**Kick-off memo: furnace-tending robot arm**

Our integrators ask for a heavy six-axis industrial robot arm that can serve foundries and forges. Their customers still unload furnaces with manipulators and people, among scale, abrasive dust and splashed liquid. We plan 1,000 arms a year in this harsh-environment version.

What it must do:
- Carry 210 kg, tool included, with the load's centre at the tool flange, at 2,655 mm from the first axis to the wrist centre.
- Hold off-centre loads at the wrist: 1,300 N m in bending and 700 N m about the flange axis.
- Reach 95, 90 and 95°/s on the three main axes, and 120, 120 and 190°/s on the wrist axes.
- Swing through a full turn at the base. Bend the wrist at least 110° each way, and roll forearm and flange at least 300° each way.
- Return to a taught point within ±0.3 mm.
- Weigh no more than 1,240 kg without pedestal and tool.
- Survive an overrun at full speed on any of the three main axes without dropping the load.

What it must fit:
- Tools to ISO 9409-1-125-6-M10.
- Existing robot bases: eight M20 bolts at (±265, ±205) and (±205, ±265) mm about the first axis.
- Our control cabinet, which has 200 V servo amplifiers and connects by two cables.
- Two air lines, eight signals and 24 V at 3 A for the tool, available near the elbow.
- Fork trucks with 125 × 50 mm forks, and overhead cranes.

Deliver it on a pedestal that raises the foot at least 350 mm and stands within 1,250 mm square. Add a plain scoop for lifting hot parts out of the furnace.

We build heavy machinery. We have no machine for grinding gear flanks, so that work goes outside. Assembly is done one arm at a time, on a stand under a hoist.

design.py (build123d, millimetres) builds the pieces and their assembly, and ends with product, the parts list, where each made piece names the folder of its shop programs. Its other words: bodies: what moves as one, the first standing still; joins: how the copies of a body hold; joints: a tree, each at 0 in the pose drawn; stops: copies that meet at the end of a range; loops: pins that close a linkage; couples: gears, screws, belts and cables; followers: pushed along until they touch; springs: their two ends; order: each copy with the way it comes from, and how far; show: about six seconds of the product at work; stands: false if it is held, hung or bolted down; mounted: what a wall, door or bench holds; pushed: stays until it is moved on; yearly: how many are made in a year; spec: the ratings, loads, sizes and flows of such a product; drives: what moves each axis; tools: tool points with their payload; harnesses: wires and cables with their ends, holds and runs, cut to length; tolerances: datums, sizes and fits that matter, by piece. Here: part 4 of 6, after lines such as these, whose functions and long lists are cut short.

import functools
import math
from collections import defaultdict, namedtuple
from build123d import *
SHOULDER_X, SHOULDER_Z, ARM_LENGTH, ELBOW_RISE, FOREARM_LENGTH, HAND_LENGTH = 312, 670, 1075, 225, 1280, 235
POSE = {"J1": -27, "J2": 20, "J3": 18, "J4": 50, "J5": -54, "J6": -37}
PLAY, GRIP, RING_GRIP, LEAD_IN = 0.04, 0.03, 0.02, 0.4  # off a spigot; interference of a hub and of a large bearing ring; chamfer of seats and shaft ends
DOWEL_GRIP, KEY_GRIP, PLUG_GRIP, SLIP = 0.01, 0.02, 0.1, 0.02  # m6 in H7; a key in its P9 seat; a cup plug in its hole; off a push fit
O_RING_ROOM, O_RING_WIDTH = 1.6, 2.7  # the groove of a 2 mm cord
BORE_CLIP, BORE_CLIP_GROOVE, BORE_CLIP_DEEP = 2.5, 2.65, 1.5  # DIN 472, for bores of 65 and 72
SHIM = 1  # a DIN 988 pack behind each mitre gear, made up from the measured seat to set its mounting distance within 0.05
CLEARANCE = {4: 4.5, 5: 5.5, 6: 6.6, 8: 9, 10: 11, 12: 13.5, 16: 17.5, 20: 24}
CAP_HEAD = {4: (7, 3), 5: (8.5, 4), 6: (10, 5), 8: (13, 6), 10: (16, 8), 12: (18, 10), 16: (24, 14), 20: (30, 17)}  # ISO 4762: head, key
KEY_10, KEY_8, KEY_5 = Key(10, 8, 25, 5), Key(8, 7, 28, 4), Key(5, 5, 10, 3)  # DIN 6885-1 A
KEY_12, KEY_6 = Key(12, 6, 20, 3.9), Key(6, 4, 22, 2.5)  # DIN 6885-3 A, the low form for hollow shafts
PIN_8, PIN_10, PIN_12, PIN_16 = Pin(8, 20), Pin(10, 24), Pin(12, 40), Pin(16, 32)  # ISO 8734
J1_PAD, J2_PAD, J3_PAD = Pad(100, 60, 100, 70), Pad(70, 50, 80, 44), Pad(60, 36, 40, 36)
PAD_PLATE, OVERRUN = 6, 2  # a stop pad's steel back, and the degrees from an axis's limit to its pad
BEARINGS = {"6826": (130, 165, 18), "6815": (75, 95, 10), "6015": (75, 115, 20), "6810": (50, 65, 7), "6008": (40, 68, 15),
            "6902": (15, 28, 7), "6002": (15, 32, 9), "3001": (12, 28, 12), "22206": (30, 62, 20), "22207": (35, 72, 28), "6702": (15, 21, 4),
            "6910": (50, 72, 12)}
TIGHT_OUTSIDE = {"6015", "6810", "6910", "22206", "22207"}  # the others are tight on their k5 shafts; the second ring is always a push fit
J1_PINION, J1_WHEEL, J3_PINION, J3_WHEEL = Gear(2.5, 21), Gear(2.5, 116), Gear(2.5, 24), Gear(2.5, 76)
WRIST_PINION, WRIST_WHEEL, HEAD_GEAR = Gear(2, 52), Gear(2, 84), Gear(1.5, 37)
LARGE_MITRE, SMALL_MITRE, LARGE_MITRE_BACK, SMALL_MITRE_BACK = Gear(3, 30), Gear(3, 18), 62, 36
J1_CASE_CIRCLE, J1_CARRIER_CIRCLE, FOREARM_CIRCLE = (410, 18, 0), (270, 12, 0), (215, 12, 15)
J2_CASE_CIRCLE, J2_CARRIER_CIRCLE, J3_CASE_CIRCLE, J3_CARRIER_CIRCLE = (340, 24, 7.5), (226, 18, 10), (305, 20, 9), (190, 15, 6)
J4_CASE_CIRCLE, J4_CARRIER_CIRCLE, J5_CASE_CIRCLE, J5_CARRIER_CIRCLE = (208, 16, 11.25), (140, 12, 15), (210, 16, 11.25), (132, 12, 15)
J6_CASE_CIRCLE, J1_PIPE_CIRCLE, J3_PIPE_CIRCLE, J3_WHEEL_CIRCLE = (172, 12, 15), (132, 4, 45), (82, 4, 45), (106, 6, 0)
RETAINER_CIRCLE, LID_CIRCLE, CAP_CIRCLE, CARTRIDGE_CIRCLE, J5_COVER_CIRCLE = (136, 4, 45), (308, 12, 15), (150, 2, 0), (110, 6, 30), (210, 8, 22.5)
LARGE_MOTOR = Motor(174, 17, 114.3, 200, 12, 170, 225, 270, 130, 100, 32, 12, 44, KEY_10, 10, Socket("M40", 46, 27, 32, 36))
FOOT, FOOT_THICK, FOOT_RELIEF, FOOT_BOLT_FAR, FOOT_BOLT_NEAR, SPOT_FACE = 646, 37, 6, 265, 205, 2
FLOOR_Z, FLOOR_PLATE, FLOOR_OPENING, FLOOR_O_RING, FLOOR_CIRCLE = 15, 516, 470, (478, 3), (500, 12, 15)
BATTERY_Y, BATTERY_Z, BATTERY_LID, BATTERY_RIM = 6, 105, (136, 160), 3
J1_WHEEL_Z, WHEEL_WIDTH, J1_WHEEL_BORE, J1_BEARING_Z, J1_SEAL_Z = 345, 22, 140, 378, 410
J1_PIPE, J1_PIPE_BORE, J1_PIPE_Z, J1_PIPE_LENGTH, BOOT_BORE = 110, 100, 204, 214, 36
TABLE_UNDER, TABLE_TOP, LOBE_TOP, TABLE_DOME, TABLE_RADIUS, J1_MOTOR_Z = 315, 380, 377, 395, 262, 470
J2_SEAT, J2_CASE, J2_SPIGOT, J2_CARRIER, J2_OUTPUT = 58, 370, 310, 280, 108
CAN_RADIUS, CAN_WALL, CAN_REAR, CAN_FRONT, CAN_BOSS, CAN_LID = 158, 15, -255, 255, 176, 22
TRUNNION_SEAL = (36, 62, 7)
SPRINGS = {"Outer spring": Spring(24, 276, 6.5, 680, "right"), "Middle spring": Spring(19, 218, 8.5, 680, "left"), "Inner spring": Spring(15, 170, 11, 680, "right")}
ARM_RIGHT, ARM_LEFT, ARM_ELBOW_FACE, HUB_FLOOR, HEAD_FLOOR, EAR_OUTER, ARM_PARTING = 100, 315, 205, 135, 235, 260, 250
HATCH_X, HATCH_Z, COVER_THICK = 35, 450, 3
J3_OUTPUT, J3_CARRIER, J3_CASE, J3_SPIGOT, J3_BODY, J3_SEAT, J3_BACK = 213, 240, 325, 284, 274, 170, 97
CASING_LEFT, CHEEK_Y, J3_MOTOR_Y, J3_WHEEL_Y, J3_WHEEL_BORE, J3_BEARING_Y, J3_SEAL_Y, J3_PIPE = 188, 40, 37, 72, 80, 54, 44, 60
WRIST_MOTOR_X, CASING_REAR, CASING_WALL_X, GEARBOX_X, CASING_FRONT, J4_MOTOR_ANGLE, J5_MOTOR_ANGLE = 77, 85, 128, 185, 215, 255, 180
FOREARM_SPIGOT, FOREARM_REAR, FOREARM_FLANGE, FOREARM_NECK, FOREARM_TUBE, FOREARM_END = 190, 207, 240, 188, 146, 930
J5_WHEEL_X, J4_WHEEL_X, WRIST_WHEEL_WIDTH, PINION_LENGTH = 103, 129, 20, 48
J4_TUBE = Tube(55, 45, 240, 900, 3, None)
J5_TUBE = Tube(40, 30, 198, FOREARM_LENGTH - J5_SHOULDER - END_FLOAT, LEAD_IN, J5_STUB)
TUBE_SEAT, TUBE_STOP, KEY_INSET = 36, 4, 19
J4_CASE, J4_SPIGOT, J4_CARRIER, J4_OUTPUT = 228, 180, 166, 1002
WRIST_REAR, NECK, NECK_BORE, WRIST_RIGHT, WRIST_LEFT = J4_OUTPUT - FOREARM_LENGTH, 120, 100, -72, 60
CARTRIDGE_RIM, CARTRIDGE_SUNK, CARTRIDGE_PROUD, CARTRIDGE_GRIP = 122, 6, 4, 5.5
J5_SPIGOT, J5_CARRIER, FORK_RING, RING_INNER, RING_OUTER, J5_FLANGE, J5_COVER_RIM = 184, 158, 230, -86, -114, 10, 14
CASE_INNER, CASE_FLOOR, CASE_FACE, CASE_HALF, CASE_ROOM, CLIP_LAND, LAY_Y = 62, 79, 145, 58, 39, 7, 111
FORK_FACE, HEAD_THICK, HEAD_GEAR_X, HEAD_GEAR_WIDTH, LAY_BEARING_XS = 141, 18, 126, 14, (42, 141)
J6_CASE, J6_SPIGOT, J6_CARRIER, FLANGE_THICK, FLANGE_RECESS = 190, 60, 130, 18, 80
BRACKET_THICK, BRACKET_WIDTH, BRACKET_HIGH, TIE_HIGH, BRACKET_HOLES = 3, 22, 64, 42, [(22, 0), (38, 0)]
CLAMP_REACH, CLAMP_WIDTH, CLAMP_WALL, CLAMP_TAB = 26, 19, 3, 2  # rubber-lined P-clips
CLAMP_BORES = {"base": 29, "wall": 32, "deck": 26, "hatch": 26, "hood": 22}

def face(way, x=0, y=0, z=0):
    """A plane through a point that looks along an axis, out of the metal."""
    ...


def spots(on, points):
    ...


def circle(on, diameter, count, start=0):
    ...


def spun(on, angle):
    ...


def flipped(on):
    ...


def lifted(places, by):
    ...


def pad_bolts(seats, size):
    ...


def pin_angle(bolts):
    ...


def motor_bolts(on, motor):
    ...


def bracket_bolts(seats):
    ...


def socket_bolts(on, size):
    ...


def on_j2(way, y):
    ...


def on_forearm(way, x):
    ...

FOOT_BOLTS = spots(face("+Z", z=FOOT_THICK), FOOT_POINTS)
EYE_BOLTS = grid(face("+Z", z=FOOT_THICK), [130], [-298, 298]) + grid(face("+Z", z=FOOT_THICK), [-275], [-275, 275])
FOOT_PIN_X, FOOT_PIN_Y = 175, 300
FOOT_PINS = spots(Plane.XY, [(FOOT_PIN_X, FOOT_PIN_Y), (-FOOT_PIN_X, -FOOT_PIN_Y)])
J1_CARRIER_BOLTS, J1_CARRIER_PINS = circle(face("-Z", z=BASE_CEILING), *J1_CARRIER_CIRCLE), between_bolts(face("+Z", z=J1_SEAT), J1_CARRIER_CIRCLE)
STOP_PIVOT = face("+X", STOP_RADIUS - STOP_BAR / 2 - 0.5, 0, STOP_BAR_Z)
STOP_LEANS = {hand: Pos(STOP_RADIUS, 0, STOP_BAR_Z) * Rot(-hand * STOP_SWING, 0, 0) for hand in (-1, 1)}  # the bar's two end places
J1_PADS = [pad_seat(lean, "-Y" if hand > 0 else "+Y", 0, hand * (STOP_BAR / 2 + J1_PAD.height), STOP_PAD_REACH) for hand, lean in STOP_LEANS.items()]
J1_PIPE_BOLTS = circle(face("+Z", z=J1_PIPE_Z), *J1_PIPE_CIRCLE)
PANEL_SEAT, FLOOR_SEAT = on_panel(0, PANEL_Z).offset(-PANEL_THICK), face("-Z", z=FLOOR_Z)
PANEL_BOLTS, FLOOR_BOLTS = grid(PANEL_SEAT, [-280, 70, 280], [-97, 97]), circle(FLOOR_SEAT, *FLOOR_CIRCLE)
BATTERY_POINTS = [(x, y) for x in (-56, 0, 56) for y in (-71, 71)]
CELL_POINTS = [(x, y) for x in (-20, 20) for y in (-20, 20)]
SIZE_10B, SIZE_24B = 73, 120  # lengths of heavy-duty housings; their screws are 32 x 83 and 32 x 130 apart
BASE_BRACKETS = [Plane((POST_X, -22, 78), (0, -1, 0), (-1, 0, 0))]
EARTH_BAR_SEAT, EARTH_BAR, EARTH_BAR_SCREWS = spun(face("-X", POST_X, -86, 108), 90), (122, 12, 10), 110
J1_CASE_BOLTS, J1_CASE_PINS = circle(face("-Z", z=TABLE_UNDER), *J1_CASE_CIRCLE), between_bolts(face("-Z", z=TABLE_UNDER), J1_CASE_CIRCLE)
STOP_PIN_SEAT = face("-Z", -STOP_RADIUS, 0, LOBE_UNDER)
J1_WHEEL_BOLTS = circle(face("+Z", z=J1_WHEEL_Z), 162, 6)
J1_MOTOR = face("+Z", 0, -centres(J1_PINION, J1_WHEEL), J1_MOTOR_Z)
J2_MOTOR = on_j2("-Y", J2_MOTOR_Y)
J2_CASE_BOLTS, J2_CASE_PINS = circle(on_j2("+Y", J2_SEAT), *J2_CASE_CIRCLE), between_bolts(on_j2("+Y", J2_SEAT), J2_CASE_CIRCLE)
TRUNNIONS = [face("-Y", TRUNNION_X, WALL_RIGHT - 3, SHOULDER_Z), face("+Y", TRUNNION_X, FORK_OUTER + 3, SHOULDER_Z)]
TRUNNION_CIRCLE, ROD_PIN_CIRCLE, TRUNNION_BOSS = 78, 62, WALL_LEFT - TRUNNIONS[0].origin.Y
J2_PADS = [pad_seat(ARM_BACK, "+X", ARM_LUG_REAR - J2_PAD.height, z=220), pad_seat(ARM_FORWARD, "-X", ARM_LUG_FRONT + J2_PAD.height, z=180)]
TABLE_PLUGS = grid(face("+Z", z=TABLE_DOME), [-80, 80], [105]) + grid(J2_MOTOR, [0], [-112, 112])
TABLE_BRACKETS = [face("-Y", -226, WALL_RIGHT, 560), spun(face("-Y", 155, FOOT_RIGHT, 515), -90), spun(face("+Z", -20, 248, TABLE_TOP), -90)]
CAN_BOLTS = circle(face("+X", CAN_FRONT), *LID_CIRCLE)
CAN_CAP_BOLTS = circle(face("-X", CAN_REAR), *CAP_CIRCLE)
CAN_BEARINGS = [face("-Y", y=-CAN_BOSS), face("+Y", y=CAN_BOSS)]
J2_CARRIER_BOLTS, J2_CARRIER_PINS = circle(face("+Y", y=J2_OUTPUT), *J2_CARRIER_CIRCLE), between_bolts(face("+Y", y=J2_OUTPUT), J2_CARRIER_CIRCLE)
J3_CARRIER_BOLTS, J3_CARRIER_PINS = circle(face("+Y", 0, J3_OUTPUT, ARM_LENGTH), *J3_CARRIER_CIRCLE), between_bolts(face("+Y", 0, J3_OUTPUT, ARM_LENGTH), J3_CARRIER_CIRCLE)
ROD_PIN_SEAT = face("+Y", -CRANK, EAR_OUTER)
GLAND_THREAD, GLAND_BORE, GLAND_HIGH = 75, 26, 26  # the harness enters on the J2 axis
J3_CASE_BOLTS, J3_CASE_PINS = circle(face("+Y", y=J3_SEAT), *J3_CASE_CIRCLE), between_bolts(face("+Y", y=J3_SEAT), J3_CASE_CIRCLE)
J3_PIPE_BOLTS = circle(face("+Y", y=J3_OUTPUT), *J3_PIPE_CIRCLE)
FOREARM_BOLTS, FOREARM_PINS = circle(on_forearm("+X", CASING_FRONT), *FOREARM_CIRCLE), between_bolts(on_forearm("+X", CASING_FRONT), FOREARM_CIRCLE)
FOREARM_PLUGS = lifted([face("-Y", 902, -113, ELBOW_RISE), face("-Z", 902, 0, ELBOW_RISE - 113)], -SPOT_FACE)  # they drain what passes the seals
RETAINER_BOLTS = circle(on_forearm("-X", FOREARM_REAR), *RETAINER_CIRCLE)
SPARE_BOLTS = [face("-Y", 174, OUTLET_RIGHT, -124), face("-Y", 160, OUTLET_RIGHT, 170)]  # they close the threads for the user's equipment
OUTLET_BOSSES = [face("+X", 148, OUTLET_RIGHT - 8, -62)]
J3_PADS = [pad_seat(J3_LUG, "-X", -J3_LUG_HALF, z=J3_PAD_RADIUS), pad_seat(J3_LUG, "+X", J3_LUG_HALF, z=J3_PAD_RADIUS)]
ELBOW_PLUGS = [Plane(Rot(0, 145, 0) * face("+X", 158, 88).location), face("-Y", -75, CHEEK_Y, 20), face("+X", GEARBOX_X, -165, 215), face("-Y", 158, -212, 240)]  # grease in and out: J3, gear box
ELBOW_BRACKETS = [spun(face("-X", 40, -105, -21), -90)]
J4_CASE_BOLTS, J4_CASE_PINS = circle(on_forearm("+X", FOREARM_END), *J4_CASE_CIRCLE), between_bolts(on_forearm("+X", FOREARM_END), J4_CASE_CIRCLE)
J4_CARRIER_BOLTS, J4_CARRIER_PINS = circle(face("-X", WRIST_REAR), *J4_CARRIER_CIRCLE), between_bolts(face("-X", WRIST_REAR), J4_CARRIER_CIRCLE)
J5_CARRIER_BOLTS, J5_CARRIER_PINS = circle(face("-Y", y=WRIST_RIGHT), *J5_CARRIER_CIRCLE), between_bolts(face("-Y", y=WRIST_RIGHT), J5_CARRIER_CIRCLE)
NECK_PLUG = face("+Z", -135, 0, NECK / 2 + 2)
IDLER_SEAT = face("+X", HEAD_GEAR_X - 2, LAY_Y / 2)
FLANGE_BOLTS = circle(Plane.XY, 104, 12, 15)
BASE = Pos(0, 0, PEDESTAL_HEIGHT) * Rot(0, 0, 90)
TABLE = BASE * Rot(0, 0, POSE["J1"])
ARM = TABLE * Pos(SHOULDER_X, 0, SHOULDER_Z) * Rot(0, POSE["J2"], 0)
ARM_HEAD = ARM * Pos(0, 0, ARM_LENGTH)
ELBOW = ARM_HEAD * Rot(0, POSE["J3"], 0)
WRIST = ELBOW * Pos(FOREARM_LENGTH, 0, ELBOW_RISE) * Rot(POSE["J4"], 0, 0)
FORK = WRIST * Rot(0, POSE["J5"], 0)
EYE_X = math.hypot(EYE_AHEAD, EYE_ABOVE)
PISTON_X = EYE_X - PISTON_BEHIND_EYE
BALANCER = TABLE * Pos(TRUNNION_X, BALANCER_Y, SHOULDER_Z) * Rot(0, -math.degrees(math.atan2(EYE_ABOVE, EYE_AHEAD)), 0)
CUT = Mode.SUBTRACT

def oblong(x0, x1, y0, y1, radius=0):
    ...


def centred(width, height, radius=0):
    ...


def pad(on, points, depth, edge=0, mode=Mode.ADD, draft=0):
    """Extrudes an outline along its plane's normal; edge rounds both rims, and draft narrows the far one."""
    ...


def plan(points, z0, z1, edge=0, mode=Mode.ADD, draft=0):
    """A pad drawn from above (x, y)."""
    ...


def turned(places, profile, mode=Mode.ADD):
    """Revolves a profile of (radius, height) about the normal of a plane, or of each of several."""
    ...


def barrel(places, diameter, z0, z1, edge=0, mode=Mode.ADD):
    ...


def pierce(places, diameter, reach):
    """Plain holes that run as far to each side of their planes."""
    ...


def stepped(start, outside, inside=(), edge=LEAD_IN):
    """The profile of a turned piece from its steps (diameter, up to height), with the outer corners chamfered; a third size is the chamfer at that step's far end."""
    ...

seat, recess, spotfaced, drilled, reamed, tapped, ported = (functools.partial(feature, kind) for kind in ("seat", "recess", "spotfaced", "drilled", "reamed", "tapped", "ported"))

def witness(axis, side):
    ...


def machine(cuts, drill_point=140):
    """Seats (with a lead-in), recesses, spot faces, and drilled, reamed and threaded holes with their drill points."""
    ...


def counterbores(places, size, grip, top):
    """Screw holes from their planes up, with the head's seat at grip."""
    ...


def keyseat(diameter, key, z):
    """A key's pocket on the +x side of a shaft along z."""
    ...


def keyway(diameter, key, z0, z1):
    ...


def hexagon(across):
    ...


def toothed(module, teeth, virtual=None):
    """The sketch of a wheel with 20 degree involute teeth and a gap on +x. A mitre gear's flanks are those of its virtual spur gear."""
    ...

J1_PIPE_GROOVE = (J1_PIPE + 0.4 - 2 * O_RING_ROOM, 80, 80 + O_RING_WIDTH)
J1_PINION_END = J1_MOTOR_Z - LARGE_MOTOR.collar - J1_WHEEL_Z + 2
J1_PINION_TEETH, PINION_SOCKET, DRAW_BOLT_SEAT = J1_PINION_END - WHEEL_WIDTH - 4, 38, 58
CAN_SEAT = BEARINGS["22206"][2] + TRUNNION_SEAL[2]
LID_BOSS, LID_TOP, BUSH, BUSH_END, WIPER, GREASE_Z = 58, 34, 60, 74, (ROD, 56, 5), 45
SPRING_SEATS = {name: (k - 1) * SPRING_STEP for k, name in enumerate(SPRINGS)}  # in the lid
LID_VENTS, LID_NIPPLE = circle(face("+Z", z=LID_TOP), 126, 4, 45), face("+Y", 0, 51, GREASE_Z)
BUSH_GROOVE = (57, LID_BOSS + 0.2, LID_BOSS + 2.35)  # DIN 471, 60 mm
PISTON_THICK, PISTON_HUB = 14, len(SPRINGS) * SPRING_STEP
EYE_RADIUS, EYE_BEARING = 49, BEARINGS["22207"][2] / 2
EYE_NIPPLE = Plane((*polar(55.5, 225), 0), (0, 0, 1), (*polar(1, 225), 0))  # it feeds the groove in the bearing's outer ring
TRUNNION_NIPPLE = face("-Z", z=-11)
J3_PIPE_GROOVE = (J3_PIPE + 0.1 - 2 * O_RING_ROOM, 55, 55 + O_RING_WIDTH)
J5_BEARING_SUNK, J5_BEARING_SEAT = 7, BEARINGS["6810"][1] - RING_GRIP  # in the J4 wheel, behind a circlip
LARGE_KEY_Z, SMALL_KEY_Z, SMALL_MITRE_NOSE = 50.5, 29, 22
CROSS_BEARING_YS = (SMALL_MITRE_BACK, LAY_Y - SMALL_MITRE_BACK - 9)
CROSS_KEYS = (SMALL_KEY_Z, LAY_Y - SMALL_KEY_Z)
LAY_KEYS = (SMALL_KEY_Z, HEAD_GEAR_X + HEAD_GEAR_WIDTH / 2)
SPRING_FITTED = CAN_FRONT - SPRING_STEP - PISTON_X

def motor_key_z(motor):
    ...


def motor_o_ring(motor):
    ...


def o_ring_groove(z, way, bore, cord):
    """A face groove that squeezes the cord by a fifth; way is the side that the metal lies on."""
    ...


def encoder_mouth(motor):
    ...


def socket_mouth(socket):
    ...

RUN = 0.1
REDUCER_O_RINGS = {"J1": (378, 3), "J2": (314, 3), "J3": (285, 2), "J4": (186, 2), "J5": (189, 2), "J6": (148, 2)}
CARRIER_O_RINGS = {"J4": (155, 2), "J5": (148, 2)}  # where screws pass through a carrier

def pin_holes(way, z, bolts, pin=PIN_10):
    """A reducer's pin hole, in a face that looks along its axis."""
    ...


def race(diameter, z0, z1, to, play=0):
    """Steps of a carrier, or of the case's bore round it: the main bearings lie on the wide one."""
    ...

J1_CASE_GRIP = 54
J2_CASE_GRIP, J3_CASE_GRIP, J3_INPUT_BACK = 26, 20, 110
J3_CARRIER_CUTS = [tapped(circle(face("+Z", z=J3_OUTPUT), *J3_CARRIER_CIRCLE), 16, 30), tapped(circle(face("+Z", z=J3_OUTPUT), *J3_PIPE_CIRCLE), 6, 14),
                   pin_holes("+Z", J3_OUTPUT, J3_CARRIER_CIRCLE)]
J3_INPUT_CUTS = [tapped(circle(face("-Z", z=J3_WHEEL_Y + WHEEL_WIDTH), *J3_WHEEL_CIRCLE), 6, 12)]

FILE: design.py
def make_j2_reducer_input():
    with BuildPart() as part:
        turned(Plane.XY, stepped(0, [(52, 50), (40, 140)], [(LARGE_MOTOR.shaft, PINION_SOCKET), (11, DRAW_BOLT_SEAT), (20, 140)]))
        keyway(LARGE_MOTOR.shaft, KEY_10, 0, PINION_SOCKET - 6)
    return part.part

def make_j3_reducer_case():
    with BuildPart() as part:
        turned(Plane.XY, stepped(J3_BACK + 2, [(J3_BODY, J3_SEAT - 18), (J3_SPIGOT - PLAY, J3_SEAT), (J3_CASE, ARM_ELBOW_FACE - 2)], [(226 + RUN, 115 - RUN), (J3_CARRIER + 14 + RUN, 195 + RUN), (J3_CARRIER + RUN, ARM_ELBOW_FACE - 2)]))
        o_ring_groove(J3_SEAT, 1, *REDUCER_O_RINGS["J3"])
        counterbores(circle(face("+Z", z=J3_SEAT), *J3_CASE_CIRCLE), 12, J3_CASE_GRIP, 40)
        machine([pin_holes("-Z", J3_SEAT, J3_CASE_CIRCLE)])
    return part.part


def make_j3_reducer_carrier():
    with BuildPart() as part:
        turned(Plane.XY, stepped(J3_BACK + 2, [(226, 115), (J3_CARRIER + 14, 195), (J3_CARRIER - PLAY, J3_OUTPUT)], [(124, J3_INPUT_BACK + 1), (86 + RUN, 140), (J3_PIPE + RUN, J3_OUTPUT)]))
        machine(J3_CARRIER_CUTS)
    return part.part


def make_j3_reducer_input():
    with BuildPart() as part:
        turned(Plane.XY, stepped(J3_BEARING_Y + 1, [(75, J3_BEARING_Y + 10), (J3_WHEEL_BORE - PLAY, J3_WHEEL_Y + WHEEL_WIDTH), (122, J3_INPUT_BACK), (86, 140 - RUN)], [(J3_PIPE + 4, 140 - RUN)]))
        machine(J3_INPUT_CUTS)
    return part.part


# J4: z is the elbow's x
J4_CASE_GRIP, J4_CARRIER_GRIP, J4_BACK = 55, 76, FOREARM_END - 20


def make_j4_reducer_case():
    with BuildPart() as part:
        turned(Plane.XY, stepped(J4_BACK, [(J4_SPIGOT - PLAY, FOREARM_END), (J4_CASE, J4_OUTPUT - 2)], race(J4_CARRIER, J4_BACK + 8, J4_OUTPUT - 10, J4_OUTPUT - 2, RUN)))
        o_ring_groove(FOREARM_END, 1, *REDUCER_O_RINGS["J4"])
        counterbores(circle(face("+Z", z=FOREARM_END), *J4_CASE_CIRCLE), 8, J4_CASE_GRIP, 75)
        machine([pin_holes("-Z", FOREARM_END, J4_CASE_CIRCLE, PIN_8), witness("J4", 0)])
    return part.part


def make_j4_reducer_carrier():
    with BuildPart() as part:
        turned(Plane.XY, stepped(J4_BACK, race(J4_CARRIER, J4_BACK + 8, J4_OUTPUT - 10, J4_OUTPUT), [*race(72, 925, 965, J4_OUTPUT - 6, RUN), (CARTRIDGE_RIM, J4_OUTPUT)]))
        turned(Plane.XY, oblong(37, CARTRIDGE_RIM / 2, J4_OUTPUT - 6, J4_OUTPUT - 5))
        o_ring_groove(J4_OUTPUT, -1, *CARRIER_O_RINGS["J4"])
        counterbores(circle(face("-Z", z=J4_OUTPUT), *J4_CARRIER_CIRCLE), 10, J4_CARRIER_GRIP, 95)
        machine([pin_holes("+Z", J4_OUTPUT, J4_CARRIER_CIRCLE)])
    return part.part


def make_j4_reducer_input():
    with BuildPart() as part:
        turned(Plane.XY, stepped(J4_TUBE.end - 34, race(72, 925, 965, 975), [(J4_TUBE.outer + 0.05, J4_TUBE.end + 2), (48, 975)]))
        keyway(J4_TUBE.outer, KEY_6, J4_TUBE.end - 34, J4_TUBE.end)
    return part.part


# J5: z is the wrist's -y
J5_CARRIER_GRIP, J5_BACK = 36, J5_FLANGE - RING_OUTER
J5_CASE_CUTS = [tapped(circle(face("+Z", z=J5_BACK), *J5_COVER_CIRCLE), 6, J5_FLANGE), pin_holes("-Z", -RING_OUTER, J5_CASE_CIRCLE, PIN_8)]


def make_j5_reducer_case():
    with BuildPart() as part:
        turned(Plane.XY, stepped(2 - WRIST_RIGHT, [(J5_SPIGOT - PLAY, -RING_OUTER), (FORK_RING - 4, J5_BACK)], race(J5_CARRIER, 79, 119, J5_BACK, RUN)))
        o_ring_groove(-RING_OUTER, 1, *REDUCER_O_RINGS["J5"])
        o_ring_groove(J5_BACK, -1, *REDUCER_O_RINGS["J5"])
        pierce(circle(face("+Z", z=-RING_OUTER), *J5_CASE_CIRCLE), CLEARANCE[8], J5_FLANGE)
        machine(J5_CASE_CUTS)
    return part.part


def make_j5_reducer_carrier():
    with BuildPart() as part:
        turned(Plane.XY, stepped(-WRIST_RIGHT - 6, [(NECK_BORE + 6 - PLAY, -WRIST_RIGHT), *race(J5_CARRIER, 79, 119, J5_BACK + 8)], race(50, 79, 119, J5_BACK + 8, RUN)))
        o_ring_groove(-WRIST_RIGHT, 1, *CARRIER_O_RINGS["J5"])
        counterbores(circle(face("+Z", z=-WRIST_RIGHT), *J5_CARRIER_CIRCLE), 10, J5_CARRIER_GRIP, 65)
        machine([pin_holes("-Z", -WRIST_RIGHT, J5_CARRIER_CIRCLE)])
    return part.part


def make_j5_reducer_input():
    with BuildPart() as part:
        turned(Plane.XY, stepped(SMALL_MITRE_BACK + 1, [(40, LARGE_MITRE_BACK), *race(50, 79, 119, J5_BACK + 6)]))
        keyseat(40, KEY_12, LARGE_KEY_Z)
    return part.part


# J6: z is the fork's x
J6_BACK, J6_OUTPUT, J6_CASE_GRIP = FORK_FACE + HEAD_THICK, HAND_LENGTH - FLANGE_THICK, 21
J6_CARRIER_CUTS = [tapped(lifted(FLANGE_BOLTS, J6_OUTPUT), 10, 22)]


def make_j6_reducer_case():
    with BuildPart() as part:
        turned(Plane.XY, stepped(J6_BACK - 12, [(J6_SPIGOT - PLAY, J6_BACK), (J6_CASE, J6_BACK + 34), (156, J6_OUTPUT - 2)], [(22 + RUN, J6_BACK + 6), *race(J6_CARRIER, 170, 210, J6_OUTPUT - 2, RUN)]))
        o_ring_groove(J6_BACK, 1, *REDUCER_O_RINGS["J6"])
        counterbores(circle(face("+Z", z=J6_BACK), *J6_CASE_CIRCLE), 8, J6_CASE_GRIP, 35)
        machine([witness("J6", 0)])
    return part.part


def make_j6_reducer_carrier():
    with BuildPart() as part:
        turned(Plane.XY, stepped(J6_BACK + 7, [*race(J6_CARRIER, 170, 210, J6_OUTPUT), (FLANGE_RECESS - PLAY, J6_OUTPUT + 8)]))
        barrel(Plane.XY, 32 + RUN, J6_BACK, 200 + RUN, mode=CUT)
        machine(J6_CARRIER_CUTS)
    return part.part


def make_j6_reducer_input():
    with BuildPart() as part:
        turned(Plane.XY, stepped(HEAD_GEAR_X, [(15, HEAD_GEAR_X + HEAD_GEAR_WIDTH), (22, J6_BACK + 6 + RUN), (32, 200)]))
        keyseat(15, KEY_5, LAY_KEYS[1])
    return part.part


# ================================================================ bought: standard parts
def make_mitre_gear(gear, bore, key, nose, back, hub, shoulder):
    """A ground catalogue mitre gear; z runs from the cone's apex to its back."""
    pitch = gear.module * gear.teeth / 2
    heel, toe = 2 * pitch, 2 * pitch * 0.72  # radius + height on its back and front cones
    section = toothed(*gear, virtual=gear.teeth * math.sqrt(2))
    with BuildPart() as part:
        loft([Pos(0, 0, pitch * size) * scale(section, size, about=(0, 0, 0), mode=Mode.PRIVATE).face() for size in (0.5, 1.15)], ruled=True)
        turned(Plane.XY, [(0, nose), (toe - nose, nose), (toe * 0.6, toe * 0.4), (heel * 0.6, heel * 0.4), (pitch - 3.5, pitch + 3.5), (0, pitch + 3.5)], Mode.INTERSECT)
        turned(Plane.XY, [(0, pitch + 3.5), (pitch - 4, pitch + 3.5), (pitch - 7, pitch + 7), (hub / 2, pitch + 7), (hub / 2, back - 0.5), (shoulder / 2, back), (0, back)])
        pierce(Plane.XY, bore - GRIP, back)
        keyway(bore, key, 0, back)
    return part.part


def make_screw(size, length):
    head, key = CAP_HEAD[size]
    with BuildPart() as part:
        turned(Plane.XY, [(0, -length), (size / 2 - 0.5, -length), (size / 2, 0.5 - length), (size / 2, 0), (head / 2, 0), (head / 2, 0.9 * size), (head / 2 - 0.09 * size, size), (0, size)])
        plan(hexagon(key), 0.45 * size, size, mode=CUT)
    return part.part


def make_ring(bore, outer, width):
    """Washers and spacers."""
    with BuildPart() as part:
        turned(Plane.XY, stepped(0, [(outer, width)], [(bore, width)], edge=0.3))
    return part.part


def make_seal(shaft, outer, width):  # the plain ring that it fills when fitted
    return make_ring(shaft - 2 * SLIP, outer + 2 * GRIP, width)


def make_dowel(pin):
    with BuildPart() as part:
        turned(Plane.XY, stepped(0, [(pin.diameter + DOWEL_GRIP, pin.length)]))
    return part.part


def make_diamond_pin(pin):
    """A dowel whose free end is a push fit on two lands, and is relieved along x."""
    shank, radius = pin.length / 2 + 1, pin.diameter / 2
    land, tip = radius / 4, 0.8 * radius
    with BuildPart() as part:
        turned(Plane.XY, stepped(shank - 1, [(pin.diameter - SLIP, pin.length)]))
        plan([(land, radius), (-land, radius), (-tip, 0), (-land, -radius), (land, -radius), (tip, 0)], 0, pin.length, mode=Mode.INTERSECT)
        turned(Plane.XY, stepped(0, [(pin.diameter + DOWEL_GRIP, shank)]))
    return part.part


def ring_grip(diameter):
    """Small rings are less tight; the 12 mm one gets its grip from the dowel that it sits on."""
    return RING_GRIP if diameter > 35 else RING_GRIP / 2 if diameter > 12 else 0


def make_bearing_ring(number, outer):
    """The inner ring carries the row of balls or rollers as a rib."""
    bore, outside, width = BEARINGS[number]
    low, high, room = bore + 0.28 * (outside - bore), outside - 0.28 * (outside - bore), 0.03
    track = (high + outside) / 2
    bore, outside = (bore, outside) if number in TIGHT_OUTSIDE else (bore - ring_grip(bore), outside - SLIP)
    with BuildPart() as part:
        if outer:
            turned(Plane.XY, stepped(0, [(outside, width)], [(high, 0.2 * width - room), (track + 2 * room, 0.8 * width + room), (high, width)], edge=0))
        else:
            turned(Plane.XY, stepped(0, [(low, 0.2 * width), (track, 0.8 * width), (low, width)], [(bore, width)], edge=0))
    return part.part


def make_o_ring(bore, cord):
    with BuildPart() as part:
        Torus((bore + cord) / 2, cord / 2)
    return part.part


def make_key(key):
    with BuildPart() as part:
        with BuildSketch(Plane((-key.sunk, 0, 0), (0, 0, 1), (1, 0, 0))):
            SlotOverall(key.length, key.width + KEY_GRIP)
        extrude(amount=key.height)
    return part.part


def make_circlip(bore, outer, thickness):  # DIN 471, without its lugs
    with BuildPart() as part:
        turned(Plane.XY, oblong(bore / 2, outer / 2, 0, thickness))
        plan(oblong(0, outer, -2, 2), 0, thickness, mode=CUT)
    return part.part


def make_bore_circlip(bore):  # DIN 472, without its lugs
    return make_circlip(bore - 6, bore + 2 * BORE_CLIP_DEEP, BORE_CLIP)


def make_nut(size, across, height):
    with BuildPart() as part:
        plan(hexagon(across), 0, height)
        pierce(Plane.XY, size, height)
    return part.part


def make_stop_pad(size):
    """Urethane or polyamide, on a steel plate that the screws bear on."""
    with BuildPart() as part:
        plan(centred(size.length, size.width, 4), 0, size.height)
        fillet(part.edges().group_by(Axis.Z)[-1], 3)
        counterbores(pad_bolts([Plane.XY], size), 6, PAD_PLATE, size.height)
    return part.part


def make_split_gland():
    with BuildPart() as part:
        turned(Plane.XY, stepped(-14, [(GLAND_THREAD, 0), (GLAND_THREAD + 12, GLAND_HIGH, 4)], [(GLAND_THREAD - 8, 0), (GLAND_BORE, GLAND_HIGH, 3)], edge=0.8))
    return part.part


def clamp_eye(bore):
    return face("+Y", CLAMP_REACH, 0, bore / 2 + CLAMP_WALL)


def make_cable_clamp(bore):
    with BuildPart() as part:
        plan(oblong(-8, CLAMP_REACH, -7.5, 7.5, 3), 0, CLAMP_TAB)
        barrel(clamp_eye(bore), bore + 2 * CLAMP_WALL - 0.4, -CLAMP_WIDTH / 2, CLAMP_WIDTH / 2, edge=1)
        pierce(clamp_eye(bore), bore, CLAMP_WIDTH)
        pierce(Plane.XY, CLEARANCE[6], CLAMP_TAB)
    return part.part


def make_pipe_boot():
    bore, rim = J1_PIPE_BORE / 2, J1_PIPE / 2
    with BuildPart() as part:
        turned(Plane.XY, [(bore - 4, -12), (bore - 1, -12), (bore + 0.2, -9), (bore + 0.2, 0), (rim, 0), (rim, 4, 2), (BOOT_BORE / 2 + 6, 18), (BOOT_BORE / 2 + 6, 26, 2),
                          (BOOT_BORE / 2, 26, 2), (BOOT_BORE / 2, 16, 2), (bore - 4, 3)])
    return part.part


def make_core_plug(hole, height, wall):  # DIN 443
    with BuildPart() as part:
        turned(Plane.XY, [(0, 0), ((hole + PLUG_GRIP) / 2, 0, 1.3 * wall), ((hole + PLUG_GRIP) / 2, height), (hole / 2 - wall, height), (hole / 2 - wall, wall), (0, wall)])
    return part.part


def make_grease_nipple():  # DIN 71412 A
    with BuildPart() as part:
        turned(Plane.XY, [(0, -5.5), (5, -5.5), (5, 3), (2.4, 5), (2.4, 6.5), (3.25, 8), (2.2, 10.5), (0, 10.5)])
        plan(hexagon(11), 0, 3)
    return part.part


def make_earth_bar():
    with BuildPart() as part:
        plan(centred(*EARTH_BAR[:2]), 0, EARTH_BAR[2])
        pierce(circle(Plane.XY, EARTH_BAR_SCREWS, 2), CLEARANCE[6], EARTH_BAR[2])
    return part.part


def make_screw_plug():
    with BuildPart() as part:
        barrel(Plane.XY, 10, -8, 0)
        plan(hexagon(14), 0, 6)
    return part.part


FITTING_INSIDE = 22


def make_bulkhead_fitting():
    """The body of an air fitting or of the tool's socket, on an M16 thread."""
    with BuildPart() as part:
        turned(Plane.XY, stepped(-FITTING_INSIDE, [(16, 0), (18, 20)], [(5, 20)]))
        plan(hexagon(24), 0, 7)
        pierce(Plane.XY, 5, 10)
    return part.part


SOCKET_INSIDE, SOCKET_OUTSIDE, HOOD_DEEP, GLAND = 12, 28, 62, face("-Y", 0, -64, 36)


def make_panel_socket(size):
    with BuildPart() as part:
        plan(centred(44, size + 21, 5), 0, 4)
        plan(centred(43, size, 5), 4, SOCKET_OUTSIDE)
        plan(centred(34, size - 9, 3), -SOCKET_INSIDE, 0)
        for way in ("+X", "-X"):  # locking levers
            pad(face(way, 0, 0, 22).offset(21.5), centred(50, 26, 8), 7)
        pierce(socket_bolts(Plane.XY, size), CLEARANCE[4], 4)
    return part.part


def make_socket_cap():
    with BuildPart() as part:
        plan(centred(43, SIZE_10B, 5), 0, 18)
        fillet(part.edges().group_by(Axis.Z)[-1], 4)
    return part.part


def make_cable_hood(size):
    with BuildPart() as part:
        plan(centred(43, size, 7), 0, HOOD_DEEP)
        fillet(part.edges().group_by(Axis.Z)[-1], 6)
        barrel(GLAND, 32, -34, 0, edge=3)
    return part.part


CELL, BATTERY_DEEP, BATTERY_CAP = (34.2, 61.5), 69, 6  # IEC LR20, largest size
CELL_FLOOR = BATTERY_RIM - BATTERY_CAP - CELL[1]


def make_battery_box():
    with BuildPart() as part:
        plan(centred(*BATTERY_LID, 6), 0, BATTERY_RIM)
        plan(centred(86, 86, 10), -BATTERY_DEEP, 0)
        plan(centred(80.4, 80.4, 10), BATTERY_RIM - BATTERY_CAP, BATTERY_RIM, mode=CUT)
        barrel(spots(Plane.XY, CELL_POINTS), CELL[0] + 0.6, CELL_FLOOR - 0.3, 0, mode=CUT)
        pierce(spots(Plane.XY, BATTERY_POINTS), 5, BATTERY_RIM)
    return part.part


def make_battery_cap():
    """The holder's insulating cap, whose two contact bridges put the cells in series."""
    with BuildPart() as part:
        plan(centred(80, 80, 10), BATTERY_RIM - BATTERY_CAP, BATTERY_RIM)
    return part.part


def make_cell():
    with BuildPart() as part:
        turned(Plane.XY, stepped(0, [(CELL[0], CELL[1] - 1.5), (9, CELL[1])]))
    return part.part


# ================================================================ copies: their places, bodies, joins and the order of assembly
PLACES, BODIES, JOINS, ORDER = defaultdict(list), defaultdict(list), [], [[]]


def at(frame, *point):
    return list((frame * Pos(*(point or (0, 0, 0)))).position)


def way(frame, *direction):
    return list(Vector(at(frame, *(direction or (0, 0, 1)))) - frame.position)


def locate(frame, on):
    return frame * on.location


def copies(piece, body, *places):
    """Notes copies of a piece on a body, and gives their names."""
    names = [f"{piece}-{len(PLACES[piece]) + k + 1}" for k in range(len(places))]
    PLACES[piece] += places
    BODIES[body] += names
    return names


def step(names, direction=None, travel=0):
    ORDER[-1].append({"put": names, **({"from": direction, "travel": travel} if direction else {})})
    return names


def put(piece, body, place, travel=0):
    """One copy, or several, brought in along their own z; from behind if travel is negative."""
    places = place if isinstance(place, list) else [place]
    return step(copies(piece, body, *places), travel and way(places[0], 0, 0, math.copysign(1, travel)), abs(travel))


def join(first, second, how="press"):
    JOINS.extend([a, b, how] for a in first for b in second)
    return first


def bench():
    ORDER.append([])


def mount(group, direction=None, travel=0):
    steps = ORDER.pop()
    ORDER[-1].append({"group": group, "steps": steps})
    step([f"@{group}"], direction, travel)


def screws(body, frame, holes, size, length, grip, travel=0):
    return put(f"Screw M{size}x{length}", body, [locate(frame, hole.offset(grip)) for hole in holes], travel or length + 5)


def from_both_sides(piece, body, frame, holes, grip, travel):
    """Screws or washers round the base or the forearm: each half comes in from its side."""
    for hand in (-1, 1):
        places = [locate(frame, hole.offset(grip)) for hole in holes if hand * hole.origin.Y > 0]
        ORDER[-1].append({"put": copies(piece, body, *places), "path": [way(places[0], 0, 0, travel), way(frame, 0, hand * 300, 0)]})


def dowels(body, frame, holes, host, pin=PIN_10, sunk=None, kind="Dowel"):
    """Pins driven to the floors of their holes in host."""
    places = [locate(frame, hole.offset(-(sunk or pin.length / 2 + 1))) for hole in holes]
    return join(put(f"{kind} {pin.diameter}x{pin.length}", body, places, pin.length), host)


def clocked(body, frame, holes, angle, host, pin=PIN_10):
    """A spigot or a round dowel places the joint; a diamond pin, relieved toward it, only sets the angle."""
    if holes[:-1]:
        dowels(body, frame, holes[:-1], host, pin)
    dowels(body, frame, [spun(holes[-1], angle)], host, pin, kind="Diamond pin")


def plugs(body, frame, ports, piece="Grease plug"):
    for on in ports:
        put(piece, body, locate(frame, on), 15)


STOP_PADS = {J1_PAD: "J1 stop pad", J2_PAD: "Large stop pad", J3_PAD: "Small stop pad"}


def stop_pads(body, frame, seats, size):
    names = []
    for on in seats:
        names += put(STOP_PADS[size], body, locate(frame, on), 10)
        screws(body, frame, pad_bolts([on], size), 6, 16, PAD_PLATE, size.height + 12)
    return names


def bearing(number, inner_body, outer_body, place, travel):
    """Gives the names of the inner and the outer ring."""
    inner, outer = copies(f"Bearing {number} inner", inner_body, place), copies(f"Bearing {number} outer", outer_body, place)
    step(inner + outer, way(place, 0, 0, math.copysign(1, travel)), abs(travel))
    return inner, outer


def retained(rings, seats):
    """A push fit, set with anaerobic retaining compound."""
    return join(rings, seats, "glue")


def key(size, body, place, diameter, z, shaft):
    return join(step(copies(f"Key {size.width}x{size.length}", body, place * Pos(diameter / 2, 0, z)), way(place, 1, 0, 0), 15), shaft)


def o_ring(size, body, place, z, metal):
    put(f"O-ring {size[0]}x{size[1]}", body, place * Pos(0, 0, z + metal * 0.4 * size[1]), -150 * metal)


def cable_pipe(axis, body, place, ring, seat, travel):
    bench()
    put(f"{axis} cable pipe", body, place)
    put(f"O-ring {ring}x2", body, place * up(seat[1] + O_RING_WIDTH / 2), 150)
    mount(f"{axis} pipe", way(place, 0, 0, math.copysign(1, travel)), abs(travel))


def meshed(driver, follower, toward, angle=0):
    """The follower's angle at which its teeth fall into the driver's gaps."""
    return toward + 180 + 180 / follower.teeth - (angle - toward) * driver.teeth / follower.teeth


def turn(angle):
    return Rot(0, 0, angle)


def up(height):
    return Pos(0, 0, height)


OVER = Rot(180, 0, 0)
MOTORS, MOUTHS = {}, {}
# In the link's frame: the side of a motor that has the power socket, the way that socket points, and the way the encoder's points.
PLUG_WAYS = {"J1": ((0, 1, 0), (-1, 0, -1), (-1, 0, 0)), "J2": ((0, 0, -1), (-2, 1, 0), (-1, 0, -1)), "J3": ((-1, 0, 0), (0, -1, 1), (1, 0, 3)),
             "J4": ((0, -1, 0), (-1, 0, -1), (0, -1, 0)), "J5": ((0, -1, 0), (0, 0, -1), (0, -1, -2)), "J6": ((0, 1, 0), (-2, 0, -1), (0, 1, -3))}


def motor_unit(axis, motor, body, frame, on, shaft_angle):
    """Starts a motor on the bench; gives the place of its shaft's collar, with z away from the motor."""
    size, place = "Large" if motor is LARGE_MOTOR else "Small", locate(frame, on)
    rotor_place, (socket_side, socket_way, encoder_way) = place * turn(shaft_angle), PLUG_WAYS[axis]
    socket = locate(frame, Plane(on.offset(motor.stator - motor.socket.back).origin, socket_way, socket_side).offset(motor.square / 2))
    encoder = locate(frame, Plane(on.origin, encoder_way, on.z_dir))
    MOUTHS[axis] = locate(socket, socket_mouth(motor.socket)), locate(encoder, encoder_mouth(motor))
    bench()
    rotor = copies(f"{size} motor rotor", f"{axis} rotor", rotor_place)
    fixed = [copies(f"{size} motor {name}", body, on)[0] for name, on in (("stator", place), ("brake", place), ("socket", socket), ("encoder", encoder))]
    MOTORS[axis] = [fixed[0], rotor[0], *fixed[2:]]
    step(fixed + rotor)
    o_ring(motor_o_ring(motor), body, place, 0, 1)
    key(motor.key, f"{axis} rotor", rotor_place, motor.shaft, motor_key_z(motor), rotor)
    return rotor_place * up(-motor.collar) * OVER


def bolt_motor(axis, motor, body, place):
    if axis == "J1":  # its socket comes in from the side, under the wall's rib
        mount("J1 motor")
        ORDER[-1][-1]["path"] = [[0, 0, motor.collar + J1_PINION_END + 2], way(TABLE, 0, -300, 0)]
    else:
        mount(f"{axis} motor", way(place), 170)
    screws(body, place, motor_bolts(Plane.XY, motor), motor.bolt, 35 if motor is LARGE_MOTOR else 25, motor.flange, motor.length + 20)


def reducer(axis, case, carrier, driven=None):
    """Each of the unit's parts is given as (body, place)."""
    names = [copies(f"{axis} reducer {name}", *part)[0] for name, part in (("case", case), ("carrier", carrier), ("input", driven)) if part]
    return step(names)


# ---------------------------------------------------------------- pedestal (MAG welded) and base
sole = put("Pedestal sole", "base", Location())
column = join(put("Pedestal column", "base", Location(), 400), sole, "weld")
top = join(put("Pedestal top", "base", BASE, 50), column, "weld")
for angle in range(0, 360, 90):
    join(step(copies("Pedestal wall", "base", turn(angle)), way(turn(angle + 45), 1, 0, 0), 400), sole + top, "weld")
clocked("base", BASE, FOOT_PINS, math.degrees(math.atan2(FOOT_PIN_Y, FOOT_PIN_X)), top, PIN_16)
BRACKETS, CLAMPS = [], {}


def bracket(body, frame, on):
    BRACKETS.append(locate(frame, on))
    put("Cable bracket", body, BRACKETS[-1], 20)
    screws(body, frame, bracket_bolts([on]), 6, 12, BRACKET_THICK)


OUTSIDE_TONGUE, INSIDE_TONGUE = (Plane((x, 0, TIE_HIGH - CLAMP_REACH), (0, 0, 1), (hand, 0, 0)) for x, hand in ((0, -1), (BRACKET_THICK, 1)))
ALONG_TONGUE = Plane((0, 0, TIE_HIGH), (0, -1, 0), (-1, 0, 0))


def clamped(name, body, frame, on, tongue=OUTSIDE_TONGUE):
    """A bracket with its clamp, which is sprung open round the harness later."""
    bracket(body, frame, on)
    place = locate(BRACKETS[-1], tongue)
    CLAMPS[name] = put(f"Cable clamp {CLAMP_BORES[name]}", body, place, 10)[0], locate(place, clamp_eye(CLAMP_BORES[name]))
    screws(body, place, [Plane.XY], 6, 12, CLAMP_TAB)
    put("Nut M6", body, place * up(-BRACKET_THICK) * OVER, 8)


# ---------------------------------------------------------------- J1: base, reducer and turntable are bolted together from below, on a stand
J1_GEAR, EARTH = TABLE * turn(-90), locate(BASE, EARTH_BAR_SEAT)
bench()
base = put("Base", "base", BASE)
screws("base", BASE, EYE_BOLTS, 20, 30, -SPOT_FACE)  # they close the threads of the eye bolts that the bare base is hoisted by
clamped("base", "base", BASE, BASE_BRACKETS[0], ALONG_TONGUE)
put("Earth bar", "base", EARTH, 20)
screws("base", EARTH, circle(Plane.XY, EARTH_BAR_SCREWS, 2), 6, 20, EARTH_BAR[2])
j1_pads = stop_pads("base", BASE, J1_PADS, J1_PAD)
stop_bar = step(copies("J1 stop bar", "J1 stop", BASE * STOP_LEANS[1]), way(BASE, 1, 0, 0), 70)
join(put("J1 stop pivot", "base", locate(BASE, STOP_PIVOT), 110), base)
cable_pipe("J1", "base", BASE * up(J1_PIPE_Z), 107, J1_PIPE_GROOVE, 60)
screws("base", BASE, J1_PIPE_BOLTS, 6, 16, 6)
clocked("base", BASE, J1_CARRIER_PINS, pin_angle(J1_CARRIER_CIRCLE), base)
bench()
turntable = put("Turntable", "turntable", TABLE)
join(put("Lip seal 110x130", "turntable", TABLE * up(J1_SEAL_Z - 12), -100), turntable)
stop_pin = join(put("J1 stop pin", "turntable", locate(TABLE, STOP_PIN_SEAT), 60), turntable)
clocked("turntable", TABLE, J1_CASE_PINS, pin_angle(J1_CASE_CIRCLE), turntable)
bench()
shaft = reducer("J1", ("turntable", TABLE), ("base", BASE), ("J1 gear", J1_GEAR))[2:]
o_ring(REDUCER_O_RINGS["J1"], "turntable", TABLE, TABLE_UNDER, -1)
put("J1 centre gear", "J1 gear", J1_GEAR * up(J1_WHEEL_Z), 90)
screws("J1 gear", J1_GEAR, J1_WHEEL_BOLTS, 8, 35, WHEEL_WIDTH)
inner, outer = bearing("6826", "J1 gear", "turntable", TABLE * up(J1_BEARING_Z), 60)
join(inner, shaft), retained(outer, turntable)
mount("J1 reducer", [0, 0, -1], 130)
screws("turntable", TABLE, J1_CASE_BOLTS, 16, 80, J1_CASE_GRIP, 110)
mount("turntable", [0, 0, 1], 220)
screws("base", BASE, J1_CARRIER_BOLTS, 16, 65, -SPOT_FACE)
o_ring(FLOOR_O_RING, "base", locate(BASE, FLOOR_SEAT), 0, -1)
put("Floor plate", "base", locate(BASE, FLOOR_SEAT), 30)
screws("base", BASE, FLOOR_BOLTS, 6, 12, COVER_THICK)
mount("base", [0, 0, 1], 100)
from_both_sides("Washer M20", "base", BASE, FOOT_BOLTS, -SPOT_FACE, 150)
from_both_sides("Screw M20x60", "base", BASE, FOOT_BOLTS, 3 - SPOT_FACE, 200)
clamped("wall", "turntable", TABLE, TABLE_BRACKETS[0])
bracket("turntable", TABLE, TABLE_BRACKETS[1])
clamped("deck", "turntable", TABLE, TABLE_BRACKETS[2])
plugs("turntable", TABLE, TABLE_PLUGS)

# ---------------------------------------------------------------- J2 and the lower arm
SHOULDER, ARM_HUB = locate(TABLE, on_j2("+Y", 0)), locate(ARM, face("+Y"))
stop_pads("turntable", TABLE, J2_PADS, J2_PAD)
clocked("turntable", TABLE, J2_CASE_PINS, pin_angle(J2_CASE_CIRCLE), turntable)
bench()
clocked("lower arm", ARM, J2_CARRIER_PINS, pin_angle(J2_CARRIER_CIRCLE), reducer("J2", ("turntable", SHOULDER), ("lower arm", ARM_HUB))[1:])
o_ring(REDUCER_O_RINGS["J2"], "turntable", SHOULDER, J2_SEAT, 1)
mount("J2 reducer", way(SHOULDER), 150)
screws("turntable", TABLE, J2_CASE_BOLTS, 12, 45, J2_CASE_GRIP)
step(copies("Lower arm", "lower arm", ARM), way(ARM_HUB), 80)
screws("lower arm", ARM, J2_CARRIER_BOLTS, 16, 50, HUB_FLOOR - SPOT_FACE - J2_OUTPUT)
for axis, on, gear, angle in (("J1", J1_MOTOR, "J1 pinion", meshed(J1_WHEEL, J1_PINION, -90, -90)), ("J2", J2_MOTOR, "J2 reducer input", 0)):
    collar = motor_unit(axis, LARGE_MOTOR, "turntable", TABLE, on, angle)
    put(gear, f"{axis} rotor", collar, 50)
    put("Screw M10x45", f"{axis} rotor", collar * up(DRAW_BOLT_SEAT), 140)
    bolt_motor(axis, LARGE_MOTOR, "turntable", locate(TABLE, on))

# ---------------------------------------------------------------- balancer: closed in a press, then pinned on
ROD_LINE, EYE = locate(BALANCER, face("+X")), locate(BALANCER, face("+Y", EYE_X))
bench()
rod = put("Balancer rod", "balancer rod", ROD_LINE * up(PISTON_X))
put("Balancer piston", "balancer rod", ROD_LINE * up(PISTON_X), -70)
put("Piston nut", "balancer rod", ROD_LINE * up(PISTON_X - PISTON_THICK) * OVER, 40)
SPRING_XS = {name: CAN_FRONT + z - SPRING_FITTED for name, z in SPRING_SEATS.items()}
for name in reversed(SPRINGS):
    put(name, "balancer", ROD_LINE * up(SPRING_XS[name]), 600)
bench()
lid = put("Balancer lid", "balancer", ROD_LINE * up(CAN_FRONT))

bush = join(put("Rod bush", "balancer", ROD_LINE * up(CAN_FRONT), -90), lid)
join(put("Circlip 60", "balancer", ROD_LINE * up(CAN_FRONT + BUSH_GROOVE[1]), 30), bush, "snap")
join(put("Rod wiper", "balancer", ROD_LINE * up(CAN_FRONT + BUSH_END - WIPER[2]), 20), bush)
plugs("balancer", ROD_LINE * up(CAN_FRONT), LID_VENTS, "Filter plug")
plugs("balancer", ROD_LINE * up(CAN_FRONT), [LID_NIPPLE], "Grease nipple")
mount("balancer lid", way(ROD_LINE), 200)
can = step(copies("Balancer can", "balancer", BALANCER), way(BALANCER, -1, 0, 0), 520)
screws("balancer", BALANCER, CAN_BOLTS, 10, 40, CAN_LID)
put("Balancer cap", "balancer", locate(BALANCER, face("-X", CAN_REAR)), 20)
screws("balancer", BALANCER, CAN_CAP_BOLTS, 8, 16, 4)
eye = step(copies("Rod eye", "balancer rod", EYE), way(ROD_LINE), 60)
eye_ring, outer = bearing("22207", "lower arm", "balancer rod", EYE * up(-EYE_BEARING), 50)
join(outer, eye)
join(put("Bore circlip 72", "balancer rod", EYE * up(EYE_BEARING), 20), eye, "snap")
plugs("balancer rod", EYE, [EYE_NIPPLE], "Grease nipple")
trunnion_rings = []
for on in CAN_BEARINGS:
    inner, outer = bearing("22206", "turntable", "balancer", locate(BALANCER, on.offset(-CAN_SEAT)), 35)
    join(outer + put("Lip seal 36x62", "balancer", locate(BALANCER, on.offset(-TRUNNION_SEAL[2])), 15), can)
    trunnion_rings.append(inner)
mount("balancer", way(TABLE, -0.6, 0, 0.8), 500)  # with the arm upright, and the rod jacked out through the cap's opening
for on, inner in zip(TRUNNIONS, trunnion_rings):
    retained(inner, put("Trunnion pin", "turntable", locate(TABLE, flipped(on)), -80))
    plugs("turntable", locate(TABLE, flipped(on)), [TRUNNION_NIPPLE], "Grease nipple")
    screws("turntable", TABLE, circle(on, TRUNNION_CIRCLE, 4, 45), 6, 16, 5)
retained(eye_ring, put("Rod pin", "lower arm", locate(ARM, flipped(ROD_PIN_SEAT)), -120))
screws("lower arm", ARM, circle(ROD_PIN_SEAT, ROD_PIN_CIRCLE, 4, 45), 6, 16, 6)

# ---------------------------------------------------------------- J3: the elbow casing is built on the bench
ELBOW_AXIS, ARM_AXIS = locate(ELBOW, face("+Y")), locate(ARM_HEAD, face("+Y"))
J3_GEAR = ELBOW_AXIS * turn(90)
bench()
casing = put("Elbow casing", "elbow", ELBOW)
join(put("Lip seal 60x75", "elbow", ELBOW_AXIS * up(J3_SEAL_Y), 160), casing)
clocked("elbow", ELBOW, J3_CASE_PINS, pin_angle(J3_CASE_CIRCLE), casing)
clocked("elbow", ELBOW, FOREARM_PINS, pin_angle(FOREARM_CIRCLE), casing)
bench()
_, carrier, shaft = reducer("J3", ("elbow", ELBOW_AXIS), ("lower arm", ARM_AXIS), ("J3 gear", J3_GEAR))
clocked("lower arm", ARM, J3_CARRIER_PINS, pin_angle(J3_CARRIER_CIRCLE), [carrier])
o_ring(REDUCER_O_RINGS["J3"], "elbow", ELBOW_AXIS, J3_SEAT, 1)
put("J3 centre gear", "J3 gear", J3_GEAR * up(J3_WHEEL_Y), -50)
screws("J3 gear", J3_GEAR, J3_INPUT_CUTS[0].places, 6, 30, WHEEL_WIDTH)
inner, outer = bearing("6815", "J3 gear", "elbow", ELBOW_AXIS * up(J3_BEARING_Y), -30)
join(inner, [shaft]), retained(outer, casing)
mount("J3 reducer", way(ELBOW_AXIS), 160)
screws("elbow", ELBOW, J3_CASE_BOLTS, 12, 50, J3_CASE_GRIP)
cable_pipe("J3", "lower arm", ARM_AXIS * up(J3_OUTPUT) * OVER, 56, J3_PIPE_GROOVE, -190)
screws("lower arm", ARM_HEAD, J3_PIPE_BOLTS, 6, 16, 6)
stop_pads("elbow", ELBOW, J3_PADS, J3_PAD)
plugs("elbow", ELBOW, ELBOW_PLUGS)
for holes in (SPARE_BOLTS, OUTLET_BOSSES):
    screws("elbow", ELBOW, holes, 6, 8, 0)
clamped("hood", "elbow", ELBOW, ELBOW_BRACKETS[0], INSIDE_TONGUE)
mount("elbow", way(ELBOW, 0, -1, 0), 100)
screws("lower arm", ARM, J3_CARRIER_BOLTS, 16, 45, HEAD_FLOOR - SPOT_FACE - J3_OUTPUT)

# ---------------------------------------------------------------- forearm with its shafts
SHAFT_LINE = locate(ELBOW, on_forearm("+X", 0))
J5_SHAFT_ANGLE = POSE["J4"] + 180
J4_LINE, J5_LINE = SHAFT_LINE * turn(POSE["J4"]), SHAFT_LINE * turn(J5_SHAFT_ANGLE)


def drive_tube(axis, body, line, tube, size, *keys):
    bench()
    shaft = put(f"{axis} drive shaft", body, line * up(tube.start))
    for z in (tube.start + KEY_INSET, *keys):
        key(size, body, line, tube.outer, z, shaft)
    mount(f"{axis} tube", way(line), TUBE_SEAT + 20)
    return shaft


bench()
forearm = put("Forearm", "elbow", ELBOW)
put(f"O-ring {FOREARM_SPIGOT}x2", "elbow", SHAFT_LINE * up(CASING_FRONT - O_RING_ROOM / 2), -30)
join(put("Lip seal 75x100", "elbow", SHAFT_LINE * up(FOREARM_REAR + 22), -50), forearm)
plugs("elbow", ELBOW, FOREARM_PLUGS)
clocked("elbow", ELBOW, J4_CASE_PINS, pin_angle(J4_CASE_CIRCLE), forearm, PIN_8)
inner, outer = bearing("6015", "J4 shaft", "elbow", SHAFT_LINE * up(FOREARM_REAR), -40)
join(outer, forearm)
put("Bearing retainer", "elbow", SHAFT_LINE * up(FOREARM_REAR) * OVER, 20)
screws("elbow", ELBOW, RETAINER_BOLTS, 6, 12, COVER_THICK)
bench()
wheel = put("J4 wheel", "J4 shaft", J4_LINE * up(J4_WHEEL_X))
retained(inner, wheel)
join(drive_tube("J4", "J4 shaft", J4_LINE, J4_TUBE, KEY_6, J4_TUBE.end - KEY_INSET), wheel)
join(put("Lip seal 50x62", "J4 shaft", SHAFT_LINE * up(J4_WHEEL_X + J5_BEARING_SUNK + 8), -35), wheel)
inner, outer = bearing("6810", "J5 shaft", "J4 shaft", SHAFT_LINE * up(J4_WHEEL_X + J5_BEARING_SUNK), -25)
join(outer, wheel)
join(put("Bore circlip 65", "J4 shaft", SHAFT_LINE * up(J4_WHEEL_X + J5_BEARING_SUNK - BORE_CLIP), -20), wheel, "snap")
mount("J4 shaft", way(ELBOW, -1, 0, 0), 750)
bench()
wheel = put("J5 wheel", "J5 shaft", J5_LINE * up(J5_WHEEL_X))
retained(inner, wheel)
join(drive_tube("J5", "J5 shaft", J5_LINE, J5_TUBE, KEY_6), wheel)
join(put("Lip seal 38x50", "J5 shaft", SHAFT_LINE * up(J5_WHEEL_X), -20), wheel)
mount("J5 shaft", way(ELBOW, -1, 0, 0), 800)
mount("forearm", way(SHAFT_LINE), 140)
from_both_sides("Washer M12", "elbow", ELBOW, FOREARM_BOLTS, FOREARM_FLANGE - CASING_FRONT, 20)
from_both_sides("Screw M12x55", "elbow", ELBOW, FOREARM_BOLTS, FOREARM_FLANGE - CASING_FRONT + 2.5, 80)

# ---------------------------------------------------------------- wrist, built on the bench
BACKWARD, TO_LEFT, TO_RIGHT = (locate(WRIST, face(axis)) for axis in ("-X", "+Y", "-Y"))
FORK_RIGHT, HAND_LINE, LAY_LINE = locate(FORK, face("-Y")), locate(FORK, face("+X")), locate(FORK, face("+X", 0, LAY_Y))
CROSS_ANGLE = 180 + 180 / SMALL_MITRE.teeth
LAY_ANGLE = 180 + 180 / SMALL_MITRE.teeth + CROSS_ANGLE - POSE["J5"]
IDLER_ANGLE = meshed(HEAD_GEAR, HEAD_GEAR, 180, LAY_ANGLE)
CROSS, LAY, J5_SPINDLE = TO_LEFT * turn(CROSS_ANGLE), LAY_LINE * turn(LAY_ANGLE), BACKWARD * turn(180)
J5_INPUT, J6_INPUT = TO_RIGHT * turn(180 + 180 / LARGE_MITRE.teeth), HAND_LINE * turn(meshed(HEAD_GEAR, HEAD_GEAR, 180, IDLER_ANGLE))
IDLER = locate(FORK, IDLER_SEAT)
bench()
wrist_body = put("Wrist body", "wrist", WRIST)
plugs("wrist", WRIST, [NECK_PLUG])
clocked("wrist", WRIST, J4_CARRIER_PINS, pin_angle(J4_CARRIER_CIRCLE), wrist_body)
clocked("wrist", WRIST, J5_CARRIER_PINS, pin_angle(J5_CARRIER_CIRCLE), wrist_body)
bench()
fork = put("Wrist fork", "fork", FORK)
join(put("Lip seal 50x58", "fork", TO_LEFT * up(CASE_INNER), 100), fork)
fork_ring, outer = bearing("6910", "wrist", "fork", TO_LEFT * up(CASE_FLOOR - BEARINGS["6910"][2]), 100)
join(outer, fork)
join(put("Bore circlip 72", "fork", TO_LEFT * up(CASE_FLOOR), 90), fork, "snap")
mount("fork", way(FORK, 1, 0, 0), 260)
bench()
pivot = join(put("J5 pivot", "wrist", TO_LEFT), wrist_body)
retained(fork_ring, pivot)
shaft = put("Cross shaft", "cross shaft", CROSS, 70)
for z, travel in zip(CROSS_BEARING_YS, (-40, 40)):
    inner, outer = bearing("6002", "cross shaft", "wrist", CROSS * up(z), travel)
    join(inner, shaft), retained(outer, pivot)
put("Shim ring 15x21", "cross shaft", CROSS * up(SMALL_MITRE_BACK - SHIM), -30)
key(KEY_5, "cross shaft", CROSS, 15, CROSS_KEYS[0], shaft)
join(put("Small mitre gear", "cross shaft", CROSS, -30), shaft)
mount("cross shaft", way(TO_RIGHT), 220)
put("Shim ring 15x21", "cross shaft", CROSS * up(LAY_Y - SMALL_MITRE_BACK), 90)
outer_key = join(copies("Key 5x10", "cross shaft", CROSS * Pos(15 / 2, 0, CROSS_KEYS[1])), shaft)
ORDER[-1].append({"put": outer_key, "path": [way(CROSS, 8, 0, 0), way(CROSS, 0, 0, 100)]})  # through the open gear case
join(put("Small mitre gear", "cross shaft", CROSS * up(LAY_Y) * OVER, -80), shaft)
lay_mitre = step(copies("Small mitre gear", "lay shaft", LAY), way(TO_LEFT), 70)
bench()
shaft = retained(put("Lay shaft", "lay shaft", LAY), lay_mitre)
inner, outer = bearing("6002", "lay shaft", "fork", LAY * up(LAY_BEARING_XS[0]), -40)
